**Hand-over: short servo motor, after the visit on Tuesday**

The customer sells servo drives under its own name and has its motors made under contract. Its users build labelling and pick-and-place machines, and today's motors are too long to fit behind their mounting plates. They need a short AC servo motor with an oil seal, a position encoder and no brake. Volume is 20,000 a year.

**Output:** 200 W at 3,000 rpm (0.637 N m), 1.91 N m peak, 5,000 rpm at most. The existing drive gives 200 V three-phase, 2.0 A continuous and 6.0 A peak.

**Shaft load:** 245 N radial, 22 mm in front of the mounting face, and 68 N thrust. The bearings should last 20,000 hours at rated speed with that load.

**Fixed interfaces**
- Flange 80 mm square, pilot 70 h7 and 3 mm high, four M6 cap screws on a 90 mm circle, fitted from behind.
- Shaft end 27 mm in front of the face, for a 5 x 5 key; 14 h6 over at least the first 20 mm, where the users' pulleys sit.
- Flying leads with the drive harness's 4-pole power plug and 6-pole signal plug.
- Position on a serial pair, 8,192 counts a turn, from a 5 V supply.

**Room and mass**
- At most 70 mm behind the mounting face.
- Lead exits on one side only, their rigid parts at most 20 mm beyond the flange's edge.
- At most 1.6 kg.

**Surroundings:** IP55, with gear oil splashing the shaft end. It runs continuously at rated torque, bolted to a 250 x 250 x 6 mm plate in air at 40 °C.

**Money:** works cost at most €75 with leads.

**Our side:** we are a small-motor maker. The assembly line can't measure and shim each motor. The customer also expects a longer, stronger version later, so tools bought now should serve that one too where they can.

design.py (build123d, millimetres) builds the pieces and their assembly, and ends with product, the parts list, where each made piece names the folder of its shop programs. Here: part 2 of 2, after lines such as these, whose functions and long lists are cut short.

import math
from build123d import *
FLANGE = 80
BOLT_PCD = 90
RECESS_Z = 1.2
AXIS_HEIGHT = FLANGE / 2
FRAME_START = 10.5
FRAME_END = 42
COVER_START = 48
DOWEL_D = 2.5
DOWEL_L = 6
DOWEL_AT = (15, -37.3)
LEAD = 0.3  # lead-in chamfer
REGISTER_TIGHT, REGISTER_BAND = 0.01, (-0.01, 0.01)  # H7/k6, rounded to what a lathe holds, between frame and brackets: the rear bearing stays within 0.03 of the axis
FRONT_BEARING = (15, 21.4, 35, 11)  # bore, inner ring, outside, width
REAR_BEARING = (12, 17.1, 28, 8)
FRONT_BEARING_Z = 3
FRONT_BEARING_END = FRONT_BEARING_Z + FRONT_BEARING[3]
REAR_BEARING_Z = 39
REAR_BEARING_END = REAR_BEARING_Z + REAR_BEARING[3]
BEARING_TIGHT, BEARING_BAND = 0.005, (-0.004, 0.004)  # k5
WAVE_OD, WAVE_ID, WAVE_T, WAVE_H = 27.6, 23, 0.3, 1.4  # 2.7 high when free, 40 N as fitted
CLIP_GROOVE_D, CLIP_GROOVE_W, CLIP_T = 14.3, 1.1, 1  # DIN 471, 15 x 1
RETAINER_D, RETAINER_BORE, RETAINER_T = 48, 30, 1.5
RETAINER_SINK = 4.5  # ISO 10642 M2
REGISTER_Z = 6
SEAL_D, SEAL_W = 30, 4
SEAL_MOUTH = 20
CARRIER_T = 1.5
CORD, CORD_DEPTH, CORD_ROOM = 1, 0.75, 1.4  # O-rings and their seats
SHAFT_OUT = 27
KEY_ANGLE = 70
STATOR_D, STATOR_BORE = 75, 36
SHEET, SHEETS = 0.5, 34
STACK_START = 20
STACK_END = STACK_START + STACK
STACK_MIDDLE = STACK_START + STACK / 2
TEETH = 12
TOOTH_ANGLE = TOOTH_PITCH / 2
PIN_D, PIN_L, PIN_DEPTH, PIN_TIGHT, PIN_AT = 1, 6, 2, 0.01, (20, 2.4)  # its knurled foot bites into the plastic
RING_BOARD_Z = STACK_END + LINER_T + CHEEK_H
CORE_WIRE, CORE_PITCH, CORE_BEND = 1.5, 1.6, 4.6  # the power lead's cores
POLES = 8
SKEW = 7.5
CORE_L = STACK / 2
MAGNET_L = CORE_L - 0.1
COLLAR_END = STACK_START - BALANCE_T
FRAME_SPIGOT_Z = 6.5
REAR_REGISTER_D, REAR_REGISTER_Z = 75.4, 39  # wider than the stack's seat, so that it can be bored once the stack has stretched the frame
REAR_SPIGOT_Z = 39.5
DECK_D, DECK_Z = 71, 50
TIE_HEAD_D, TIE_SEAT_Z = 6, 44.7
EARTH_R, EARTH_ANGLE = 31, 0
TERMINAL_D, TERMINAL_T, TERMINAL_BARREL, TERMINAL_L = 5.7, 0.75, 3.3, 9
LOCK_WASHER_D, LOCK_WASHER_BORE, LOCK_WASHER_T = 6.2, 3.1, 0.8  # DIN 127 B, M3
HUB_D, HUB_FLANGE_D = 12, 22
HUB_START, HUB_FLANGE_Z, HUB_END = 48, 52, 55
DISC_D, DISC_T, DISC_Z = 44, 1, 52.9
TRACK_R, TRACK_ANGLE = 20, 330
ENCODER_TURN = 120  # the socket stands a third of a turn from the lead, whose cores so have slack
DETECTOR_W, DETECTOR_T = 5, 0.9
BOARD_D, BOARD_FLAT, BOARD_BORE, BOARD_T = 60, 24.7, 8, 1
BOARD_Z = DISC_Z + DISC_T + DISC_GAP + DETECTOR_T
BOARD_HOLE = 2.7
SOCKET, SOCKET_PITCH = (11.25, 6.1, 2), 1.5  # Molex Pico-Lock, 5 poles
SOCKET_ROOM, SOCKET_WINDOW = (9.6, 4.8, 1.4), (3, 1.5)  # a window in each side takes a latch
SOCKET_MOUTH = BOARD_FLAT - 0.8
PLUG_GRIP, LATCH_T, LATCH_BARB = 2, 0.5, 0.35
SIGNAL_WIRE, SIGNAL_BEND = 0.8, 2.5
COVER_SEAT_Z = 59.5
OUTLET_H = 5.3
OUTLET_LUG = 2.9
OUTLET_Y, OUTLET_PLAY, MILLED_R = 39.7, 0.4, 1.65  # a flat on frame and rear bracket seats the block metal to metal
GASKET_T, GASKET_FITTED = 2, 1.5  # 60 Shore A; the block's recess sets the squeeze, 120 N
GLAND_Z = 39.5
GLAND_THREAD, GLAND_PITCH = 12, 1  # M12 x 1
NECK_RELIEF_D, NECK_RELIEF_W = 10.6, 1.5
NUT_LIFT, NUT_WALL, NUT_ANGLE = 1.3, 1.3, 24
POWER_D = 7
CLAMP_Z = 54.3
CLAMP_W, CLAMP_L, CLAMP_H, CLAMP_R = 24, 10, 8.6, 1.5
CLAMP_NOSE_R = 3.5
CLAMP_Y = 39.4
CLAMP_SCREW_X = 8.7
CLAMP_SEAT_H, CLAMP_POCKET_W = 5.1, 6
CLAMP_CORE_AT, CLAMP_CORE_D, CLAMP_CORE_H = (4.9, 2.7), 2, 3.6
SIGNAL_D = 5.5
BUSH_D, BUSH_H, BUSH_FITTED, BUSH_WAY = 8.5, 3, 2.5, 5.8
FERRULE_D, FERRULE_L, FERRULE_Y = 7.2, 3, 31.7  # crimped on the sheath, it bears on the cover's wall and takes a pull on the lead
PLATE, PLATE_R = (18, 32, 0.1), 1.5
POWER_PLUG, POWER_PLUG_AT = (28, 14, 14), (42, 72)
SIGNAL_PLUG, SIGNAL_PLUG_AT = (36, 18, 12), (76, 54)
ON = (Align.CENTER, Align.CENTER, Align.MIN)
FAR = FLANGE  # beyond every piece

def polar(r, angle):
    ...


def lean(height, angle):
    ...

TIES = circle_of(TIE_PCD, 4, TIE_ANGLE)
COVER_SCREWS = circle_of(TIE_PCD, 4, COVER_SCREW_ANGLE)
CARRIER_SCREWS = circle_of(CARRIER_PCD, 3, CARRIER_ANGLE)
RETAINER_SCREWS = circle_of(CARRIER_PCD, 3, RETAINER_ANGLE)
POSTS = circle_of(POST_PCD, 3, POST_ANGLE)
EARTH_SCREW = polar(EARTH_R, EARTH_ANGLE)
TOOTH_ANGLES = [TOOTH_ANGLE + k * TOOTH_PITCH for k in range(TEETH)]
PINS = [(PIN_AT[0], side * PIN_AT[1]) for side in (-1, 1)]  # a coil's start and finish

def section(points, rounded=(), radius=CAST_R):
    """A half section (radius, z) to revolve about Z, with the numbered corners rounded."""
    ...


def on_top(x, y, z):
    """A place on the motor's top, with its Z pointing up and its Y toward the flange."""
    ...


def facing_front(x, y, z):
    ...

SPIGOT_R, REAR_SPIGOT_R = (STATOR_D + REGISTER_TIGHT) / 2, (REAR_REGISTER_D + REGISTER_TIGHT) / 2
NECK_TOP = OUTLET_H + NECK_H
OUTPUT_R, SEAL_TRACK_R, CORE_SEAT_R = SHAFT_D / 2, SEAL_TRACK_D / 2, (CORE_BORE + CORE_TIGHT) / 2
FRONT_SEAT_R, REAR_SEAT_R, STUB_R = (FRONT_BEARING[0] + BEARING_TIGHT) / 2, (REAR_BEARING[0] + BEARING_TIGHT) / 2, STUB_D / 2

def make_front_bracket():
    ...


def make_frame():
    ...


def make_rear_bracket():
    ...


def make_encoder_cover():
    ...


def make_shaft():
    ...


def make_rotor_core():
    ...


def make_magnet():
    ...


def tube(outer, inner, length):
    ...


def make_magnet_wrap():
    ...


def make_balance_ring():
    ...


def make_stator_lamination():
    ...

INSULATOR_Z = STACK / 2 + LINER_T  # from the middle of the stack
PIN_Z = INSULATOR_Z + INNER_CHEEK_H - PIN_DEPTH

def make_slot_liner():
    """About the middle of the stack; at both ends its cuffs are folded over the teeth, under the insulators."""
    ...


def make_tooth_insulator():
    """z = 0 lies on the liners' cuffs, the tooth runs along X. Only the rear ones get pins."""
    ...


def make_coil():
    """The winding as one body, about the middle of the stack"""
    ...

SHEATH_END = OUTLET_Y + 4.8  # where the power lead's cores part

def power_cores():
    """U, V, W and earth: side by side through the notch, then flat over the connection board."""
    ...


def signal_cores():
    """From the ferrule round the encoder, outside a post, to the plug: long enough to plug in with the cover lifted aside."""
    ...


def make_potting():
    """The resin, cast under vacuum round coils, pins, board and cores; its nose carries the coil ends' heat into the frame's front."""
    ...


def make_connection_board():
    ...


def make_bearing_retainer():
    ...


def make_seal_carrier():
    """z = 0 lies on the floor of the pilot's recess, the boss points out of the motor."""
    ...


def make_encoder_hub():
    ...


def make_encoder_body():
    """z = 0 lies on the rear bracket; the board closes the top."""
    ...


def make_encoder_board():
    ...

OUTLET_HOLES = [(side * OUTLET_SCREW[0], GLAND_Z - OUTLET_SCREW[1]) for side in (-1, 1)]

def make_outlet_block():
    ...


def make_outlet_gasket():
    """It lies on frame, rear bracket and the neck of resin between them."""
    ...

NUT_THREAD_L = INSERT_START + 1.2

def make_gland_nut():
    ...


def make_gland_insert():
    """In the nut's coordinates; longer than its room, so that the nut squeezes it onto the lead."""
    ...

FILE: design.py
def make_lead_clamp():
    """z = 0 lies on the cover, the lead rises along Z, Y points to the flange."""
    with BuildPart() as clamp:
        with BuildSketch() as plan:
            Rectangle(CLAMP_W, CLAMP_L)
            fillet(plan.vertices().group_by(Axis.Y)[0], CLAMP_R)
            fillet(plan.vertices().group_by(Axis.Y)[-1], CLAMP_NOSE_R)
        extrude(amount=CLAMP_H, taper=1)
        with BuildSketch(Plane.XY.offset(CLAMP_SEAT_H)):  # the screw heads' pockets, open at the ends
            with Locations(*[(side * (CLAMP_SCREW_X + CLAMP_POCKET_W), 0) for side in (-1, 1)]):
                SlotCenterToCenter(2 * CLAMP_POCKET_W, CLAMP_POCKET_W)
        extrude(amount=CLAMP_H, taper=-1, mode=Mode.SUBTRACT)
        Cone(SIGNAL_D / 2, SIGNAL_D / 2 + lean(CLAMP_H, 1), CLAMP_H, align=ON, mode=Mode.SUBTRACT)
        with Locations((-CLAMP_SCREW_X, 0), (CLAMP_SCREW_X, 0)):
            Cone(BOARD_HOLE / 2, BOARD_HOLE / 2 + lean(CLAMP_SEAT_H, 1), CLAMP_SEAT_H, align=ON, mode=Mode.SUBTRACT)
        with GridLocations(2 * CLAMP_CORE_AT[0], 2 * CLAMP_CORE_AT[1], 2, 2):
            Cone(CLAMP_CORE_D / 2, CLAMP_CORE_D / 2 - lean(CLAMP_CORE_H, 2), CLAMP_CORE_H, align=ON, mode=Mode.SUBTRACT)
    return clamp.part


def make_lead_bush():
    with BuildPart() as bush:
        revolve(section([(SIGNAL_D / 2, 0), (BUSH_D / 2 - LEAD, 0), (BUSH_D / 2, LEAD), (BUSH_D / 2, BUSH_H), (SIGNAL_D / 2, BUSH_H)]), Axis.Z)
    return bush.part


def make_nameplate():
    with BuildPart() as plate:
        with BuildSketch():
            RectangleRounded(*PLATE[:2], PLATE_R)
        extrude(amount=PLATE[2])
    return plate.part


# Bought pieces


def make_inner_ring(bearing):
    bore, ring, _, width = bearing
    with BuildPart() as inner:
        add(tube(ring, bore, width))
        chamfer(inner.edges().filter_by(GeomType.CIRCLE).group_by(SortBy.RADIUS)[0], LEAD)
    return inner.part


def make_outer_ring(bearing):
    """With the balls and shields, which stand back from the rings' faces."""
    _, ring, outside, width = bearing
    race, shield = outside / 2 - (outside - ring) / 5, ring / 2 + 0.25
    with BuildPart() as outer:
        revolve(section([(shield, 0.4), (race, 0.4), (race, 0), (outside / 2 - LEAD, 0), (outside / 2, LEAD), (outside / 2, width - LEAD), (outside / 2 - LEAD, width), (race, width), (race, width - 0.4), (shield, width - 0.4)]), Axis.Z)
    return outer.part


def make_wave_washer():
    rise = (WAVE_H - WAVE_T) / 2
    wave = lambda r: Edge.make_spline([(*polar(r, a), rise + rise * math.cos(math.radians(3 * a))) for a in range(0, 360, 10)], periodic=True)
    with BuildPart() as washer:
        extrude(Face.make_surface_from_curves(wave(WAVE_ID / 2), wave(WAVE_OD / 2)), amount=WAVE_T, dir=(0, 0, 1))
    return washer.part


def make_circlip():
    inner, back, lug, lug_w, gap, eye = CLIP_GROOVE_D / 2, 2.2, 3.6, 3.4, 3.3, 1.7
    across = (gap + lug_w) / 2
    with BuildPart() as clip:
        with BuildSketch():
            with Locations((0, 0.2 * back)):
                Circle(inner + 0.8 * back)
            with Locations((-across, -0.6 * inner), (across, -0.6 * inner)):
                Rectangle(lug_w, inner + lug, align=(Align.CENTER, Align.MAX))
            Circle(inner + lug, mode=Mode.INTERSECT)
            Circle(inner, mode=Mode.SUBTRACT)
            Rectangle(gap, inner + 2 * lug, align=(Align.CENTER, Align.MAX), mode=Mode.SUBTRACT)
            with Locations(*[(x, -math.sqrt((inner + lug - eye) ** 2 - across**2)) for x in (-across, across)]):
                Circle(eye / 2, mode=Mode.SUBTRACT)
        extrude(amount=CLIP_T)
    return clip.part


def make_oil_seal():
    """The closed face lies on z = 0. The outer lip keeps spray out, and grease lies between the two; both are drawn as they sit on the shaft."""
    r, mouth, outer = SEAL_TRACK_R, SEAL_MOUTH / 2, SEAL_D / 2
    case = [(mouth, 0), (outer - LEAD, 0), (outer, LEAD), (outer, SEAL_W - LEAD), (outer - LEAD, SEAL_W), (outer - 1.5, SEAL_W), (outer - 1.5, 1.3), (mouth + 0.7, 1.3)]
    lip = [(r + 1.7, 2.2), (r + 1.7, SEAL_W - 0.2), (r + 0.8, SEAL_W - 0.2), (r, 3), (r, 2.8), (r + 0.9, 1.9), (r, 1.1), (r, 0.8), (r + 1.3, 1.2), (mouth - 0.3, 0.9)]
    with BuildPart() as seal:
        revolve(section(case + lip), Axis.Z)
        with Locations((0, 0, 2.9)):
            Torus(r + 1.9, 0.45)  # garter spring
    return seal.part


def make_o_ring(bore):
    with BuildPart() as ring:
        Torus((bore + CORD) / 2, CORD / 2)
    return ring.part


def make_dowel():
    with BuildPart() as dowel:
        Cylinder(DOWEL_D / 2, DOWEL_L, align=ON)
        chamfer(dowel.edges().filter_by(GeomType.CIRCLE), 0.2)
    return dowel.part


def shank(d, length):
    return [(0, -length), (0.38 * d, -length), (d / 2, 0.12 * d - length)]


def make_cap_screw(d, length):
    head, key = {2: (3.8, 1.5), 2.5: (4.5, 2), 3: (5.5, 2.5)}[d]
    with BuildPart() as screw:
        revolve(section([*shank(d, length), (d / 2, 0), (head / 2, 0), (head / 2, 0.9 * d), (head / 2 - 0.08 * d, d), (0, d)]), Axis.Z)
        with BuildSketch(Plane.XY.offset(d)):
            RegularPolygon(key / 2, 6, major_radius=False)
        extrude(amount=-0.55 * d, mode=Mode.SUBTRACT)
    return screw.part


def make_pan_screw(d, length):
    head, high = {2.5: (5, 2.1), 3: (5.6, 2.4)}[d]
    with BuildPart() as screw:
        revolve(section([*shank(d, length), (d / 2, 0), (head / 2, 0), (head / 2, high), (0, high)], (5,), 0.5 * high), Axis.Z)
        with BuildSketch(Plane.XY.offset(high)):
            Rectangle(d, 0.22 * d)
            Rectangle(0.22 * d, d)
        extrude(amount=-0.55 * high, mode=Mode.SUBTRACT)
    return screw.part


def make_countersunk_screw(d, length):
    with BuildPart() as screw:
        revolve(section([*shank(d, length), (d / 2, (d - RETAINER_SINK) / 2), (RETAINER_SINK / 2, 0), (0, 0)]), Axis.Z)
        with BuildSketch():
            RegularPolygon(1.3 / 2, 6, major_radius=False)
        extrude(amount=-0.8, mode=Mode.SUBTRACT)
    return screw.part


def make_earth_terminal():
    with BuildPart() as terminal:
        with BuildSketch():
            Circle(TERMINAL_D / 2)
            Rectangle(TERMINAL_L - 4.2, 0.85 * TERMINAL_BARREL, align=(Align.MIN, Align.CENTER))
            Circle(3.2 / 2, mode=Mode.SUBTRACT)
        extrude(amount=TERMINAL_T)
        with BuildSketch(Plane.YZ.offset(TERMINAL_L)):
            with Locations((0, TERMINAL_BARREL / 2)):
                Circle(TERMINAL_BARREL / 2)
                Circle(TERMINAL_BARREL / 2 - TERMINAL_T, mode=Mode.SUBTRACT)
        extrude(amount=-4.8)
    return terminal.part


def make_lock_washer():
    """Pressed flat."""
    with BuildPart() as washer:
        add(tube(LOCK_WASHER_D, LOCK_WASHER_BORE, LOCK_WASHER_T))
        with Locations(Location((-LOCK_WASHER_D / 2, 0, LOCK_WASHER_T / 2), (30, 0, 0))):
            Box(LOCK_WASHER_D / 2 + 1, 0.25, 4 * LOCK_WASHER_T, mode=Mode.SUBTRACT)
    return washer.part


def make_terminal_pin():
    with BuildPart() as pin:
        Cylinder(PIN_D / 2, PIN_L, align=ON)
        chamfer(pin.edges().filter_by(GeomType.CIRCLE), LEAD)
    return pin.part


def make_lead_ferrule():
    """As crimped, over the sheath and its turned-back screen."""
    return tube(FERRULE_D, SIGNAL_D, FERRULE_L)


def make_code_disc():
    return tube(DISC_D, HUB_D, DISC_T)


def make_detector():
    with BuildPart() as chip:
        Box(DETECTOR_W, DETECTOR_W, DETECTOR_T, align=ON)
    return chip.part


def make_board_socket():
    """The mouth lies on y = 0 and faces +Y."""
    (wide, _, high), (_, deep, room), (catch, window) = SOCKET, SOCKET_ROOM, SOCKET_WINDOW
    with BuildPart() as socket:
        Box(*SOCKET, align=(Align.CENTER, Align.MAX, Align.MIN))
        with Locations((0, 0, high / 2)):
            Box(*SOCKET_ROOM, align=(Align.CENTER, Align.MAX, Align.CENTER), mode=Mode.SUBTRACT)
        with Locations((0, -catch, high / 2)):
            Box(wide, window, room, align=(Align.CENTER, Align.MAX, Align.CENTER), mode=Mode.SUBTRACT)
        with Locations((0, 0, (high - room) / 2)):  # the key
            Box(1, deep, 0.3, align=(Align.CENTER, Align.MAX, Align.MIN))
    return socket.part


def make_board_plug():
    """A springy latch at each side clicks into the socket's window."""
    (wide, deep, room), (catch, window) = SOCKET_ROOM, SOCKET_WINDOW
    side, tip, barb = wide / 2 - 0.02, 0.1 - catch - window, -catch - 0.05
    with BuildPart() as plug:
        with BuildSketch(Plane.XY.offset((SOCKET[2] - room) / 2)):
            gap = side - LATCH_T - LATCH_BARB - 0.1
            Polygon((0, -deep), (gap, -deep), (gap, PLUG_GRIP / 2), (side - LATCH_T, PLUG_GRIP / 2), (side - LATCH_T, tip), (side, tip), (side + LATCH_BARB, barb - 0.3), (side + LATCH_BARB, barb),
                    (side, barb), (side, PLUG_GRIP), (0, PLUG_GRIP), align=None)
            mirror(about=Plane.YZ)
        extrude(amount=room - 0.04)
        Box(1.1, 2 * FAR, (SOCKET[2] - room) / 2 + 0.35, align=ON, mode=Mode.SUBTRACT)
    return plug.part


def make_plug(size, lead, rows, columns):
    """A keyed, latching plug: the lead enters at x = 0, the contacts open toward +X."""
    long, wide, high = size
    with BuildPart() as plug:
        with BuildSketch(Plane.YZ.offset(long / 4)) as shell:
            Rectangle(wide, high)
            chamfer(shell.vertices().group_by(Axis.Y)[-1], high / 6)
        extrude(amount=3 * long / 4)
        with Locations(Plane.YZ):
            Cone(lead / 2 + 1, high / 2 - 1, long / 4, align=ON)
        with Locations((0.7 * long, 0, high / 2)):
            Box(long / 3, wide / 3, 1.5, align=ON)
        with BuildSketch(Plane.YZ.offset(long)):
            with GridLocations(wide / (columns + 0.6), high / (rows + 0.6), columns, rows):
                Circle(high / 8)
        extrude(amount=-long / 3, mode=Mode.SUBTRACT)
    return plug.part


if __name__ == "__main__":
    MOTOR = Plane((0, 0, AXIS_HEIGHT), (0, 1, 0), (1, 0, 0)).location  # the shaft points to -x
    ROTOR = MOTOR * Rot(0, 0, KEY_ANGLE)
    TOOTH_PLACES = [MOTOR * Rot(0, 0, angle) * Pos(0, 0, STACK_MIDDLE) for angle in TOOTH_ANGLES]
    OUTLET = MOTOR * on_top(0, OUTLET_Y, GLAND_Z)
    NUT = OUTLET * Pos(0, 0, OUTLET_H + NUT_LIFT) * Rot(0, 0, NUT_ANGLE)
    CLAMP = MOTOR * on_top(0, CLAMP_Y, CLAMP_Z)
    CARRIER = MOTOR * Pos(0, 0, RECESS_Z) * Rot(0, 180, 0)
    ENCODER = MOTOR * Rot(0, 0, ENCODER_TURN)
    EARTH = MOTOR * Pos(*EARTH_SCREW, DECK_Z) * Rot(0, 0, EARTH_ANGLE + 90)
    JACK = ENCODER * Pos(0, SOCKET_MOUTH, BOARD_Z + BOARD_T)
    ROWS = [ROTOR * Pos(0, 0, STACK_START + row * CORE_L) * Rot(0, 0, row * SKEW) for row in range(2)]

    lamination, liner, insulator, pin, coil = make_stator_lamination(), make_slot_liner(), make_tooth_insulator(), make_terminal_pin(), make_coil()
    core, magnet, balance_ring, dowel = make_rotor_core(), make_magnet(), make_balance_ring(), make_dowel()
    tie_screw, cover_screw, carrier_screw = make_cap_screw(3, 40), make_pan_screw(3, 16), make_cap_screw(2, 6)
    retainer_screw, outlet_screw = make_countersunk_screw(2, 6), make_cap_screw(2.5, 6)
    encoder_screw, clamp_screw = make_pan_screw(2.5, 10), make_cap_screw(2.5, 8)

    assembly = Compound(children=[
        MOTOR * make_front_bracket(),  # Front bracket-1
        MOTOR * make_frame(),  # Frame-1
        MOTOR * make_rear_bracket(),  # Rear bracket-1
        MOTOR * make_encoder_cover(),  # Encoder cover-1
        *[MOTOR * Pos(*DOWEL_AT, z - DOWEL_L / 2) * dowel for z in (FRAME_START, FRAME_END)],  # Dowel
        *[MOTOR * Pos(x, y, TIE_SEAT_Z) * tie_screw for x, y in TIES],  # Tie screw
        *[MOTOR * Pos(x, y, COVER_SEAT_Z) * cover_screw for x, y in COVER_SCREWS],  # Cover screw
        MOTOR * Pos(0, 0, COVER_START + CORD_DEPTH / 2) * make_o_ring(DECK_D),  # Cover O-ring-1
        *[MOTOR * Pos(0, 0, STACK_START + k * SHEET) * lamination for k in range(SHEETS)],  # Stator lamination
        *[tooth * Rot(0, 0, -TOOTH_ANGLE) * liner for tooth in TOOTH_PLACES],  # Slot liner
        *[tooth * end * insulator for end in (facing_front(0, 0, -INSULATOR_Z), Pos(0, 0, INSULATOR_Z)) for tooth in TOOTH_PLACES],  # Tooth insulator
        *[tooth * Pos(u, v, PIN_Z) * pin for tooth in TOOTH_PLACES for u, v in PINS],  # Terminal pin
        *[tooth * coil for tooth in TOOTH_PLACES],  # Stator coil
        MOTOR * make_potting(),  # Potting-1
        MOTOR * Pos(0, 0, RING_BOARD_Z) * make_connection_board(),  # Connection board-1
        ROTOR * make_shaft(),  # Shaft-1
        *[row * core for row in ROWS],  # Rotor core
        *[row * Rot(0, 0, k * 360 / POLES) * Pos(0, 0, (CORE_L - MAGNET_L) / 2) * magnet for row in ROWS for k in range(POLES)],  # Rotor magnet
        *[ROTOR * Pos(0, 0, z) * balance_ring for z in (COLLAR_END, STACK_END)],  # Balance ring
        ROTOR * Pos(0, 0, COLLAR_END) * make_magnet_wrap(),  # Magnet wrap-1
        ROTOR * Pos(0, 0, FRONT_BEARING_Z) * make_inner_ring(FRONT_BEARING),  # Front bearing inner ring-1
        MOTOR * Pos(0, 0, FRONT_BEARING_Z) * make_outer_ring(FRONT_BEARING),  # Front bearing outer ring-1
        ROTOR * Pos(0, 0, REAR_BEARING_Z) * make_inner_ring(REAR_BEARING),  # Rear bearing inner ring-1
        MOTOR * Pos(0, 0, REAR_BEARING_Z) * make_outer_ring(REAR_BEARING),  # Rear bearing outer ring-1
        ROTOR * Pos(0, 0, FRONT_BEARING_Z - CLIP_T) * make_circlip(),  # Circlip-1
        MOTOR * Pos(0, 0, REAR_BEARING_END) * make_wave_washer(),  # Wave washer-1
        MOTOR * Pos(0, 0, FRONT_BEARING_END) * make_bearing_retainer(),  # Bearing retainer-1
        *[MOTOR * Pos(x, y, FRONT_BEARING_END + RETAINER_T) * retainer_screw for x, y in RETAINER_SCREWS],  # Retainer screw
        CARRIER * make_seal_carrier(),  # Seal carrier-1
        MOTOR * Pos(0, 0, RECESS_Z - SEAL_W) * make_oil_seal(),  # Oil seal-1
        CARRIER * Pos(0, 0, CORD_DEPTH / 2) * make_o_ring(SEAL_D),  # Carrier O-ring-1
        *[CARRIER * Pos(x, y, CARRIER_T) * carrier_screw for x, y in CARRIER_SCREWS],  # Carrier screw
        ROTOR * make_encoder_hub(),  # Encoder hub-1
        ROTOR * Pos(0, 0, DISC_Z) * make_code_disc(),  # Code disc-1
        ROTOR * Pos(0, 0, HUB_END) * make_cap_screw(3, 8),  # Hub screw-1
        ENCODER * Pos(0, 0, DECK_Z) * make_encoder_body(),  # Encoder body-1
        ENCODER * Rot(0, 0, TRACK_ANGLE) * Pos(TRACK_R, 0, BOARD_Z - DETECTOR_T) * make_detector(),  # Detector-1
        ENCODER * Pos(0, 0, BOARD_Z) * make_encoder_board(),  # Encoder board-1
        *[MOTOR * Pos(x, y, BOARD_Z + BOARD_T) * encoder_screw for x, y in POSTS],  # Encoder screw
        JACK * make_board_socket(),  # Board socket-1
        JACK * make_board_plug(),  # Board plug-1
        EARTH * make_earth_terminal(),  # Earth terminal-1
        EARTH * Pos(0, 0, TERMINAL_T) * make_lock_washer(),  # Earth washer-1
        EARTH * Pos(0, 0, TERMINAL_T + LOCK_WASHER_T) * make_pan_screw(3, 5),  # Earth screw-1
        OUTLET * Pos(0, 0, (GASKET_FITTED - GASKET_T) / 2) * make_outlet_gasket(),  # Outlet gasket-1
        OUTLET * make_outlet_block(),  # Outlet block-1
        *[OUTLET * Pos(x, y, OUTLET_LUG) * outlet_screw for x, y in OUTLET_HOLES],  # Outlet screw
        NUT * make_gland_insert(),  # Gland insert-1
        NUT * make_gland_nut(),  # Gland nut-1
        MOTOR * on_top(0, FERRULE_Y, CLAMP_Z) * make_lead_ferrule(),  # Lead ferrule-1
        CLAMP * Pos(0, 0, -BUSH_FITTED) * make_lead_bush(),  # Lead bush-1
        CLAMP * make_lead_clamp(),  # Lead clamp-1
        *[CLAMP * Pos(side * CLAMP_SCREW_X, 0, CLAMP_SEAT_H) * clamp_screw for side in (-1, 1)],  # Clamp screw
        Location(((FRAME_START + FRAME_END) / 2, FLANGE / 2, AXIS_HEIGHT), (-90, 0, 0)) * make_nameplate(),  # Nameplate-1
        Pos(*POWER_PLUG_AT, POWER_PLUG[2] / 2) * make_plug(POWER_PLUG, POWER_D, 2, 2),  # Power plug-1
        Pos(*SIGNAL_PLUG_AT, SIGNAL_PLUG[2] / 2) * make_plug(SIGNAL_PLUG, SIGNAL_D, 2, 3),  # Encoder plug-1
    ])

    def copies(name, count, first=1):
        return [f"{name}-{k}" for k in range(first, first + count)]

    def made(folder, material, finish, **more):
        return {"folder": folder, "material": material, "finish": finish, **more}

    def thread(male, d, pitch, start, end):
        return {"male": male, "d": d, "pitch": pitch, "from": list(start), "to": list(end)}

    def put(what, way=None, travel=30):
        step = {"put": [what] if isinstance(what, str) else what}
        return {**step, "from": way, "travel": travel} if way else step

    def along(core):
        """A core's points and directions in the room: at its start, and at the middle and end of each straight and bend."""
        edges = (MOTOR * core).order_edges()
        return [["stator", list(edge @ t), list(edge % t)] for edge, t in [(edges[0], 0), *[(edge, t) for edge in edges if edge.length > 1 for t in (0.5, 1)]]]

    def laid(points, first, last):
        """A lead through points of the room, with the directions that a smooth curve has there."""
        ways = [first, *[[c - a for a, c in zip(p, q)] for p, q in zip(points, points[2:])], last]
        return [["stator", list(p), list(w)] for p, w in zip(points, ways)]

    FRONT, BACK, UP, DOWN = [-1, 0, 0], [1, 0, 0], [0, 0, 1], [0, 0, -1]
    LAMINATIONS, INSULATORS, COILS = copies("Stator lamination", SHEETS), copies("Tooth insulator", 2 * TEETH), copies("Stator coil", TEETH)
    LINERS, TERMINALS, MAGNETS = copies("Slot liner", TEETH), copies("Terminal pin", 2 * TEETH), copies("Rotor magnet", 2 * POLES)
    BLACK = "#2a282b paint"  # fits, joint faces and the flange face are masked and stay bright
    POWER_LOOP = [(GLAND_Z, 0, AXIS_HEIGHT + SHEATH_END), (GLAND_Z, 0, 99), (37, 1, 111.5), (30.5, 1.5, 120), (20, 1, 126.5), (7, -1, 129), (-10, -4, 127.5), (-25, -5, 121.5), (-36, -2, 113),
                  (-42, 6, 101), (-44, 18, 84), (-42, 32, 67), (-35, 49, 48), (-24, 64, 29), (-10, 71, 12), (8, 69, 3.6), (POWER_PLUG_AT[0], POWER_PLUG_AT[1], POWER_PLUG[2] / 2)]
    SIGNAL_LOOP = [(CLAMP_Z, 0, AXIS_HEIGHT + FERRULE_Y + FERRULE_L / 2), (CLAMP_Z, 0, 89), (51, -1, 98.5), (41, -4.5, 105.5), (29, -7, 108.5), (14, -8, 108), (-1, -8, 104.5), (-14, -7, 99), (-25, -3, 91.5),
                   (-33, 6, 80), (-36, 18, 64), (-32, 34, 46), (-24, 50, 29), (-12, 59, 15), (4, 61, 6), (36, 57, 3), (SIGNAL_PLUG_AT[0], SIGNAL_PLUG_AT[1], SIGNAL_PLUG[2] / 2)]

    product = {
        "name": "Flat AC servo motor, 200 W, 80 mm flange",
        "yearly": 20000,
        "pieces": {
            "Front bracket": made("front_bracket", "aluminium A380", BLACK),
            "Frame": made("frame", "aluminium 6063-T6", BLACK),
            "Rear bracket": made("rear_bracket", "aluminium A380", BLACK),
            "Encoder cover": made("encoder_cover", "aluminium A380", BLACK),
            "Shaft": made("shaft", "steel C45", "bright steel"),
            "Rotor core": made("rotor_core", "sintered steel", "steel"),  # iron with copper and carbon, Sint-D11, which yields at 350 MPa
            "Balance ring": made("balance_ring", "aluminium 5052-H32", "aluminium"),
            "Stator lamination": made("stator_lamination", "electrical steel M400-50A", "steel"),
            "Tooth insulator": made("tooth_insulator", "PBT-GF30 V0", "#e6dfc8 plastic"),
            "Connection board": made("connection_board", "FR4", "green"),
            "Bearing retainer": made("bearing_retainer", "structural steel S355", "zinc steel"),
            "Seal carrier": made("seal_carrier", "free-cutting steel 11SMnPb30", "blackened steel"),
            "Encoder hub": made("encoder_hub", "stainless steel 430", "stainless steel"),  # it grows with heat as the glass does
            "Encoder body": made("encoder_body", "PPS-GF40", "black plastic"),
            "Encoder board": made("encoder_board", "FR4", "green"),
            "Outlet block": made("outlet_block", "aluminium A380", BLACK, threads=[thread(True, GLAND_THREAD, GLAND_PITCH, (0, 0, NECK_TOP), (0, 0, OUTLET_H + NECK_RELIEF_W))]),
            "Outlet gasket": made("outlet_gasket", "rubber NBR", "black rubber"),
            "Gland nut": made("gland_nut", "PA6-GF30", "black plastic", threads=[thread(False, GLAND_THREAD, GLAND_PITCH, (0, 0, 0), (0, 0, NUT_THREAD_L))]),
            "Gland insert": made("gland_insert", "rubber NBR", "black rubber"),
            "Lead clamp": made("lead_clamp", "PBT-GF30", "black plastic"),
            "Lead bush": made("lead_bush", "rubber NBR", "black rubber"),
            "Nameplate": made("nameplate", "PET", "white plastic"),
            "Stator coil": {"bought": "enamelled copper wire 0.475 mm, class F, 95 turns, 2 A", "material": "copper", "finish": "copper", "grams": 9},
            "Slot liner": {"bought": "aramid-polyester slot paper NMN 0.25 mm, class F, cut and creased from the reel", "material": "aramid paper", "finish": "#efe6c8 plastic", "grams": 0.3, "flexible": True},
            "Terminal pin": {"bought": "tinned brass terminal pin 1 x 6 with a knurled foot, 8 A", "material": "brass", "finish": "tin", "grams": 0.04},
            "Potting": {"bought": "filled epoxy potting resin, class F", "material": "epoxy resin", "finish": "#3a3632 plastic", "grams": 80},
            "Rotor magnet": {"bought": "sintered NdFeB arc magnet N40SH, nickel plated", "material": "NdFeB", "finish": "nickel", "grams": 1.65},
            "Magnet wrap": {"bought": "resin-bonded glass banding tape", "material": "glass fibre tape", "finish": "#b9b79f plastic", "grams": 0.8},
            "Front bearing inner ring": {"bought": "BEARING 6202"},
            "Front bearing outer ring": {"bought": "BEARING 6202"},
            "Rear bearing inner ring": {"bought": "BEARING 6001"},
            "Rear bearing outer ring": {"bought": "BEARING 6001"},
            "Circlip": {"bought": "shaft circlip DIN 471 15 x 1, groove 14.3 x 1.1", "material": "spring steel", "finish": "blackened spring steel", "grams": 0.7, "flexible": True},
            "Wave washer": {"bought": "wave spring washer for bearing 6001, 27.6 x 23 x 0.3, 40 N", "material": "spring steel", "finish": "bright steel", "grams": 0.43, "flexible": True},
            "Oil seal": {"bought": "rotary shaft seal 15 x 30 x 4, type AS, two lips, greased, FKM", "material": "rubber", "finish": "black rubber", "grams": 4.5},
            "Carrier O-ring": {"bought": "ORING 30x1"},
            "Cover O-ring": {"bought": "ORING 71x1"},
            "Dowel": {"bought": "ISO2338 2.5x6"},
            "Tie screw": {"bought": "ISO4762 M3x40"},
            "Cover screw": {"bought": "ISO7045 M3x16", "finish": "blackened steel"},
            "Carrier screw": {"bought": "ISO4762 M2x6", "finish": "blackened steel"},
            "Retainer screw": {"bought": "ISO10642 M2x6"},
            "Hub screw": {"bought": "ISO4762 M3x8"},
            "Encoder screw": {"bought": "ISO7045 M2.5x10"},
            "Earth screw": {"bought": "ISO7045 M3x5"},
            "Outlet screw": {"bought": "ISO4762 M2.5x6", "finish": "blackened steel"},
            "Clamp screw": {"bought": "ISO4762 M2.5x8", "finish": "zinc steel"},
            "Code disc": {"bought": "reflective chrome-on-glass code disc 44 x 12 x 1, 512 lines, index and 8-pole commutation tracks", "material": "glass", "finish": "clear", "grams": 3.5},
            "Detector": {"bought": "reflective encoder chip with emitter and phased photodiode array, 6 channels, 16 counts a line, gap 1 to 2 mm, placed within 0.4 mm, optical QFN 5 x 5, 3.3 V, 30 mA, rated to 115 C",
                         "material": "epoxy resin", "finish": "black plastic", "grams": 0.06},
            "Board socket": {"bought": "Molex Pico-Lock header 504050-0591, 5 poles, 2 A", "material": "PA6", "finish": "black plastic", "grams": 0.2},
            "Board plug": {"bought": "Molex Pico-Lock latching housing 504051-0501 with crimp contacts, 2 A", "material": "PA6", "finish": "black plastic", "grams": 0.1},
            "Lead ferrule": {"bought": "crimp ferrule for 5.5 mm screened cable, tinned brass, 150 N", "material": "brass", "finish": "tin", "grams": 0.4},
            "Earth washer": {"bought": "spring lock washer M3, DIN 127 B, 3.1 x 6.2 x 0.8", "material": "spring steel", "finish": "zinc steel", "grams": 0.13},

            "Earth terminal": {"bought": "bare crimp ring terminal M3, 0.5-1.5 mm2", "material": "copper, tinned", "finish": "tin", "grams": 0.42},
            "Power plug": {"bought": "4-pole latching power plug with crimp pins, 250 V 9 A", "material": "PA6", "finish": "white plastic", "grams": 8},
            "Encoder plug": {"bought": "6-pole screened latching signal plug, 30 V 1 A", "material": "PBT-GF30", "finish": "black plastic", "grams": 14},
        },
        "bodies": {
            "stator": ["Front bracket-1"],
            "rotor": ["Shaft-1", *copies("Rotor core", 2), *MAGNETS, *copies("Balance ring", 2), "Magnet wrap-1", "Front bearing inner ring-1", "Rear bearing inner ring-1",
                      "Circlip-1", "Encoder hub-1", "Code disc-1", "Hub screw-1"],
        },
        # Every screw goes in with thread locker, and the frame's two joint faces and the resin's neck take liquid sealant; neither is listed
        "joins": [
            *[[a, b, "weld"] for a, b in zip(LAMINATIONS, LAMINATIONS[1:])],
            *[[sheet, "Frame-1", "press"] for sheet in LAMINATIONS],  # the welded stack is shrunk into the heated frame as one
            *[[COILS[k % TEETH], half, "linked"] for k, half in enumerate(INSULATORS)],
            *[[piece, "Potting-1", "glue"] for piece in (*COILS, *LINERS, "Connection board-1")],
            *[[pin, INSULATORS[TEETH + k // 2], "press"] for k, pin in enumerate(TERMINALS)],
            *[[pin, piece, "solder"] for k, pin in enumerate(TERMINALS) for piece in (COILS[k // 2], "Connection board-1")],
            ["Potting-1", "Frame-1", "glue"],
            *[[pin, "Frame-1", "press"] for pin in copies("Dowel", 2)],
            *[[piece, "Shaft-1", "press"] for piece in (*copies("Rotor core", 2), *copies("Balance ring", 2), "Front bearing inner ring-1", "Rear bearing inner ring-1")],
            *[[arc, f"Rotor core-{k // POLES + 1}", "glue"] for k, arc in enumerate(MAGNETS)],
            *[["Magnet wrap-1", ring, "glue"] for ring in copies("Balance ring", 2)],  # its resin bonds to the magnets too
            ["Oil seal-1", "Seal carrier-1", "press"],  # its rubber case is sold 0.2 over the bore
            ["Code disc-1", "Encoder hub-1", "glue"],
            ["Detector-1", "Encoder board-1", "solder"],
            ["Board socket-1", "Encoder board-1", "solder"],
            ["Board plug-1", "Board socket-1", "snap"],
            ["Nameplate-1", "Frame-1", "glue"],
        ],
        "joints": [{"name": "shaft", "type": "hinge", "on": "stator", "moves": "rotor", "at": [FRONT_BEARING_Z + FRONT_BEARING[3] / 2, 0, AXIS_HEIGHT], "axis": FRONT}],
        "drives": [{"joint": "shaft", "by": ["Stator coil-1", "Rotor magnet-1"], "rated": 0.637, "peak": 1.91, "speed": 5000 * 6, "brake": False}],
        "tools": [{"on": "Shaft-1", "at": [5 - SHAFT_OUT, 0, AXIS_HEIGHT], "payload_kg": 25}],  # the rated radial load of a belt or pinion, 245 N
        # Rails, both from the separate servo drive, which also holds the overload trip, the dynamic brake and the stop circuit:
        #   U, V, W: 200 V three-phase, 2.0 A rated, 6.0 A peak; power plug > power lead, 4 x 0.5 mm2 > connection board > pins > four coils a phase > star point.
        #     The cores lie in the hot resin and are insulated for 150 C; both leads' sheaths and the encoder's cores are rated 105 C.
        #   Earth: power plug > green and yellow core > ring terminal under its own screw on the rear bracket.
        #   5 V, 0.1 A: encoder plug > encoder lead > board plug > encoder board, whose regulator gives 3.3 V to the detector with its emitter, the controller and the line driver.
        #   Feedback: detector > controller, which stores the disc's angle to the magnets > line driver > TVS array at the socket > RS-485 pair in the encoder lead, with its screen. There is no brake and no fan.
        "cables": [
            {"d": POWER_D, "finish": "#303234 rubber", "through": laid(POWER_LOOP, UP, BACK)},
            {"d": SIGNAL_D, "finish": "#303234 rubber", "through": laid(SIGNAL_LOOP, UP, BACK)},
            *[{"d": CORE_WIRE, "finish": f"{colour} plastic", "through": along(core)} for core, colour in zip(power_cores(), ("red", "white", "blue", "#7fae2c"))],
            *[{"d": SIGNAL_WIRE, "finish": f"{colour} plastic", "through": along(core)} for core, colour in zip(signal_cores(), ("grey", "white", "blue", "black", "red"))],
        ],
        "order": [
            {"group": "rotor", "steps": [
                put("Shaft-1"),
                put("Balance ring-1", BACK, 40),
                put("Rotor core-1", BACK, 40),
                put(MAGNETS[:POLES], BACK, 40),
                put("Rotor core-2", BACK),
                put(MAGNETS[POLES:], BACK),
                put("Balance ring-2", BACK),
                {"put": ["Magnet wrap-1"], "in_place": "wound"},
                put("Bearing retainer-1", FRONT, 50),
                put(["Front bearing inner ring-1", "Front bearing outer ring-1"], FRONT, 50),
                put("Circlip-1", FRONT, 40),
                put(["Rear bearing inner ring-1", "Rear bearing outer ring-1"], BACK),
            ]},
            {"group": "wound core", "steps": [
                put(LAMINATIONS[0]),
                *[put(sheet, BACK, 10) for sheet in LAMINATIONS[1:]],
                put(LINERS, BACK, 25),  # their cuffs are folded once they are in
                put(INSULATORS[:TEETH], FRONT, 20),
                put(INSULATORS[TEETH:], BACK, 20),
                put(TERMINALS, BACK, 10),
                {"put": COILS, "in_place": "wound"},
            ]},
            {"group": "stator", "steps": [
                put("Frame-1"),
                put("@wound core", BACK, 40),  # the frame's rear register is then bored, true to its front spigot, with the coil ends masked
                put("Connection board-1", BACK, 20),
                # The power lead, with nut, insert, block and gasket threaded on and its earth terminal crimped, is soldered to the board, and the winding is flash-tested.
                {"put": ["Potting-1"], "in_place": "poured"},
                put("Dowel-1", FRONT, 15),
                put("Dowel-2", BACK, 15),
            ]},
            {"group": "carrier", "steps": [put("Seal carrier-1"), put("Oil seal-1", FRONT, 15), put("Carrier O-ring-1", BACK, 10)]},
            # The hub turns on a taper mandrel while the disc's tracks are centred under a microscope, to 0.005, and the glue is cured.
            {"group": "disc", "steps": [put("Encoder hub-1"), put("Code disc-1", BACK, 15)]},
            {"group": "board", "steps": [put("Encoder board-1"), put("Detector-1", FRONT, 10), put("Board socket-1", BACK, 10)]},
            # The encoder lead is drawn out through the cover until its ferrule stops, and clamped there; its outer plug goes on last.
            {"group": "cover", "steps": [put("Encoder cover-1"), put("Lead ferrule-1", DOWN, 10), put("Lead bush-1", UP, 25), put("Lead clamp-1", UP, 25), put(copies("Clamp screw", 2), UP, 25)]},
            put("Front bracket-1"),
            put("@rotor", BACK, 50),
            put(copies("Retainer screw", 3), BACK, 45),
            put("@stator", BACK, 55),
            put("Wave washer-1", BACK, 15),
            put("Rear bracket-1", BACK, 20),  # the earth core stands straight out of its sleeve, and passes with its terminal
            put(copies("Tie screw", 4), BACK, 55),
            put("@carrier", FRONT, 35),
            put(copies("Carrier screw", 3), FRONT, 35),
            put("Outlet gasket-1", UP, 15),
            put("Outlet block-1", UP, 15),
            put(copies("Outlet screw", 2), UP, 20),
            put("Gland insert-1", UP, 15),
            put("Gland nut-1", UP, 15),
            put("Earth terminal-1", BACK, 15),
            put("Earth washer-1", BACK, 15),
            put("Earth screw-1", BACK, 15),
            put("Encoder body-1", BACK, 15),
            put("@disc", BACK, 15),
            put("Hub screw-1", BACK, 20),
            put("@board", BACK, 15),
            put(copies("Encoder screw", 3), BACK, 20),
            put("Cover O-ring-1", BACK, 20),
            put("Board plug-1", [0, *polar(1, 90 + ENCODER_TURN)], 8),
            put("@cover", BACK, 25),
            put(copies("Cover screw", 4), BACK, 25),
            put("Nameplate-1", [0, 1, 0], 10),
            put(["Power plug-1", "Encoder plug-1"], UP, 20),
        ],
        "show": [
            *[{"move": {"shaft": 90 * k}, "seconds": 0.6} for k in (1, 2, 3)],
            {"move": {"shaft": 1080}, "seconds": 2, "steady": True},
            {"move": {"shaft": 0}, "seconds": 2.2},
        ],
        "carries": [{"on": ["Shaft-1"], "newtons": 245}, {"on": ["Shaft-1"], "newtons": 68, "way": BACK}],
        "tolerances": {
            "Shaft": {"features": [{"at": [r, 0, z + bearing[3] / 2], "size": list(BEARING_BAND)}
                                   for r, z, bearing in ((FRONT_SEAT_R, FRONT_BEARING_Z, FRONT_BEARING), (REAR_SEAT_R, REAR_BEARING_Z, REAR_BEARING))]},
            "Front bracket": {"features": [{"at": [STATOR_D / 2, 0, (REGISTER_Z + FRAME_START) / 2], "size": "H7"}]},
            "Frame": {"features": [{"at": [SPIGOT_R, 0, (FRAME_SPIGOT_Z + FRAME_START) / 2], "size": list(REGISTER_BAND)}, {"at": [STATOR_D / 2, 0, STACK_MIDDLE], "size": "H7"},
                                   {"at": [REAR_REGISTER_D / 2, 0, (REAR_REGISTER_Z + FRAME_END) / 2], "size": "H7"}]},
            "Rear bracket": {"features": [{"at": [REAR_SPIGOT_R, 0, (REAR_SPIGOT_Z + FRAME_END) / 2], "size": list(REGISTER_BAND)}]},
        },
        "stands": False,
        "mounted": ["Front bracket-1"],
        "spec": {
            "grams": 1400,
            "volts": 200,
            "watts": 200,  # at the shaft
            "ip": 55,
            "mates": [["Front bracket-1", f"PCD {BOLT_PCD}"]],
            "loads": [{"joint": "shaft", "newton_metres": 1.91}, {"on": "Shaft-1", "newtons": 245, "way": [0, 0, -1], "at": [5 - SHAFT_OUT, 0, AXIS_HEIGHT]}],
        },
    }
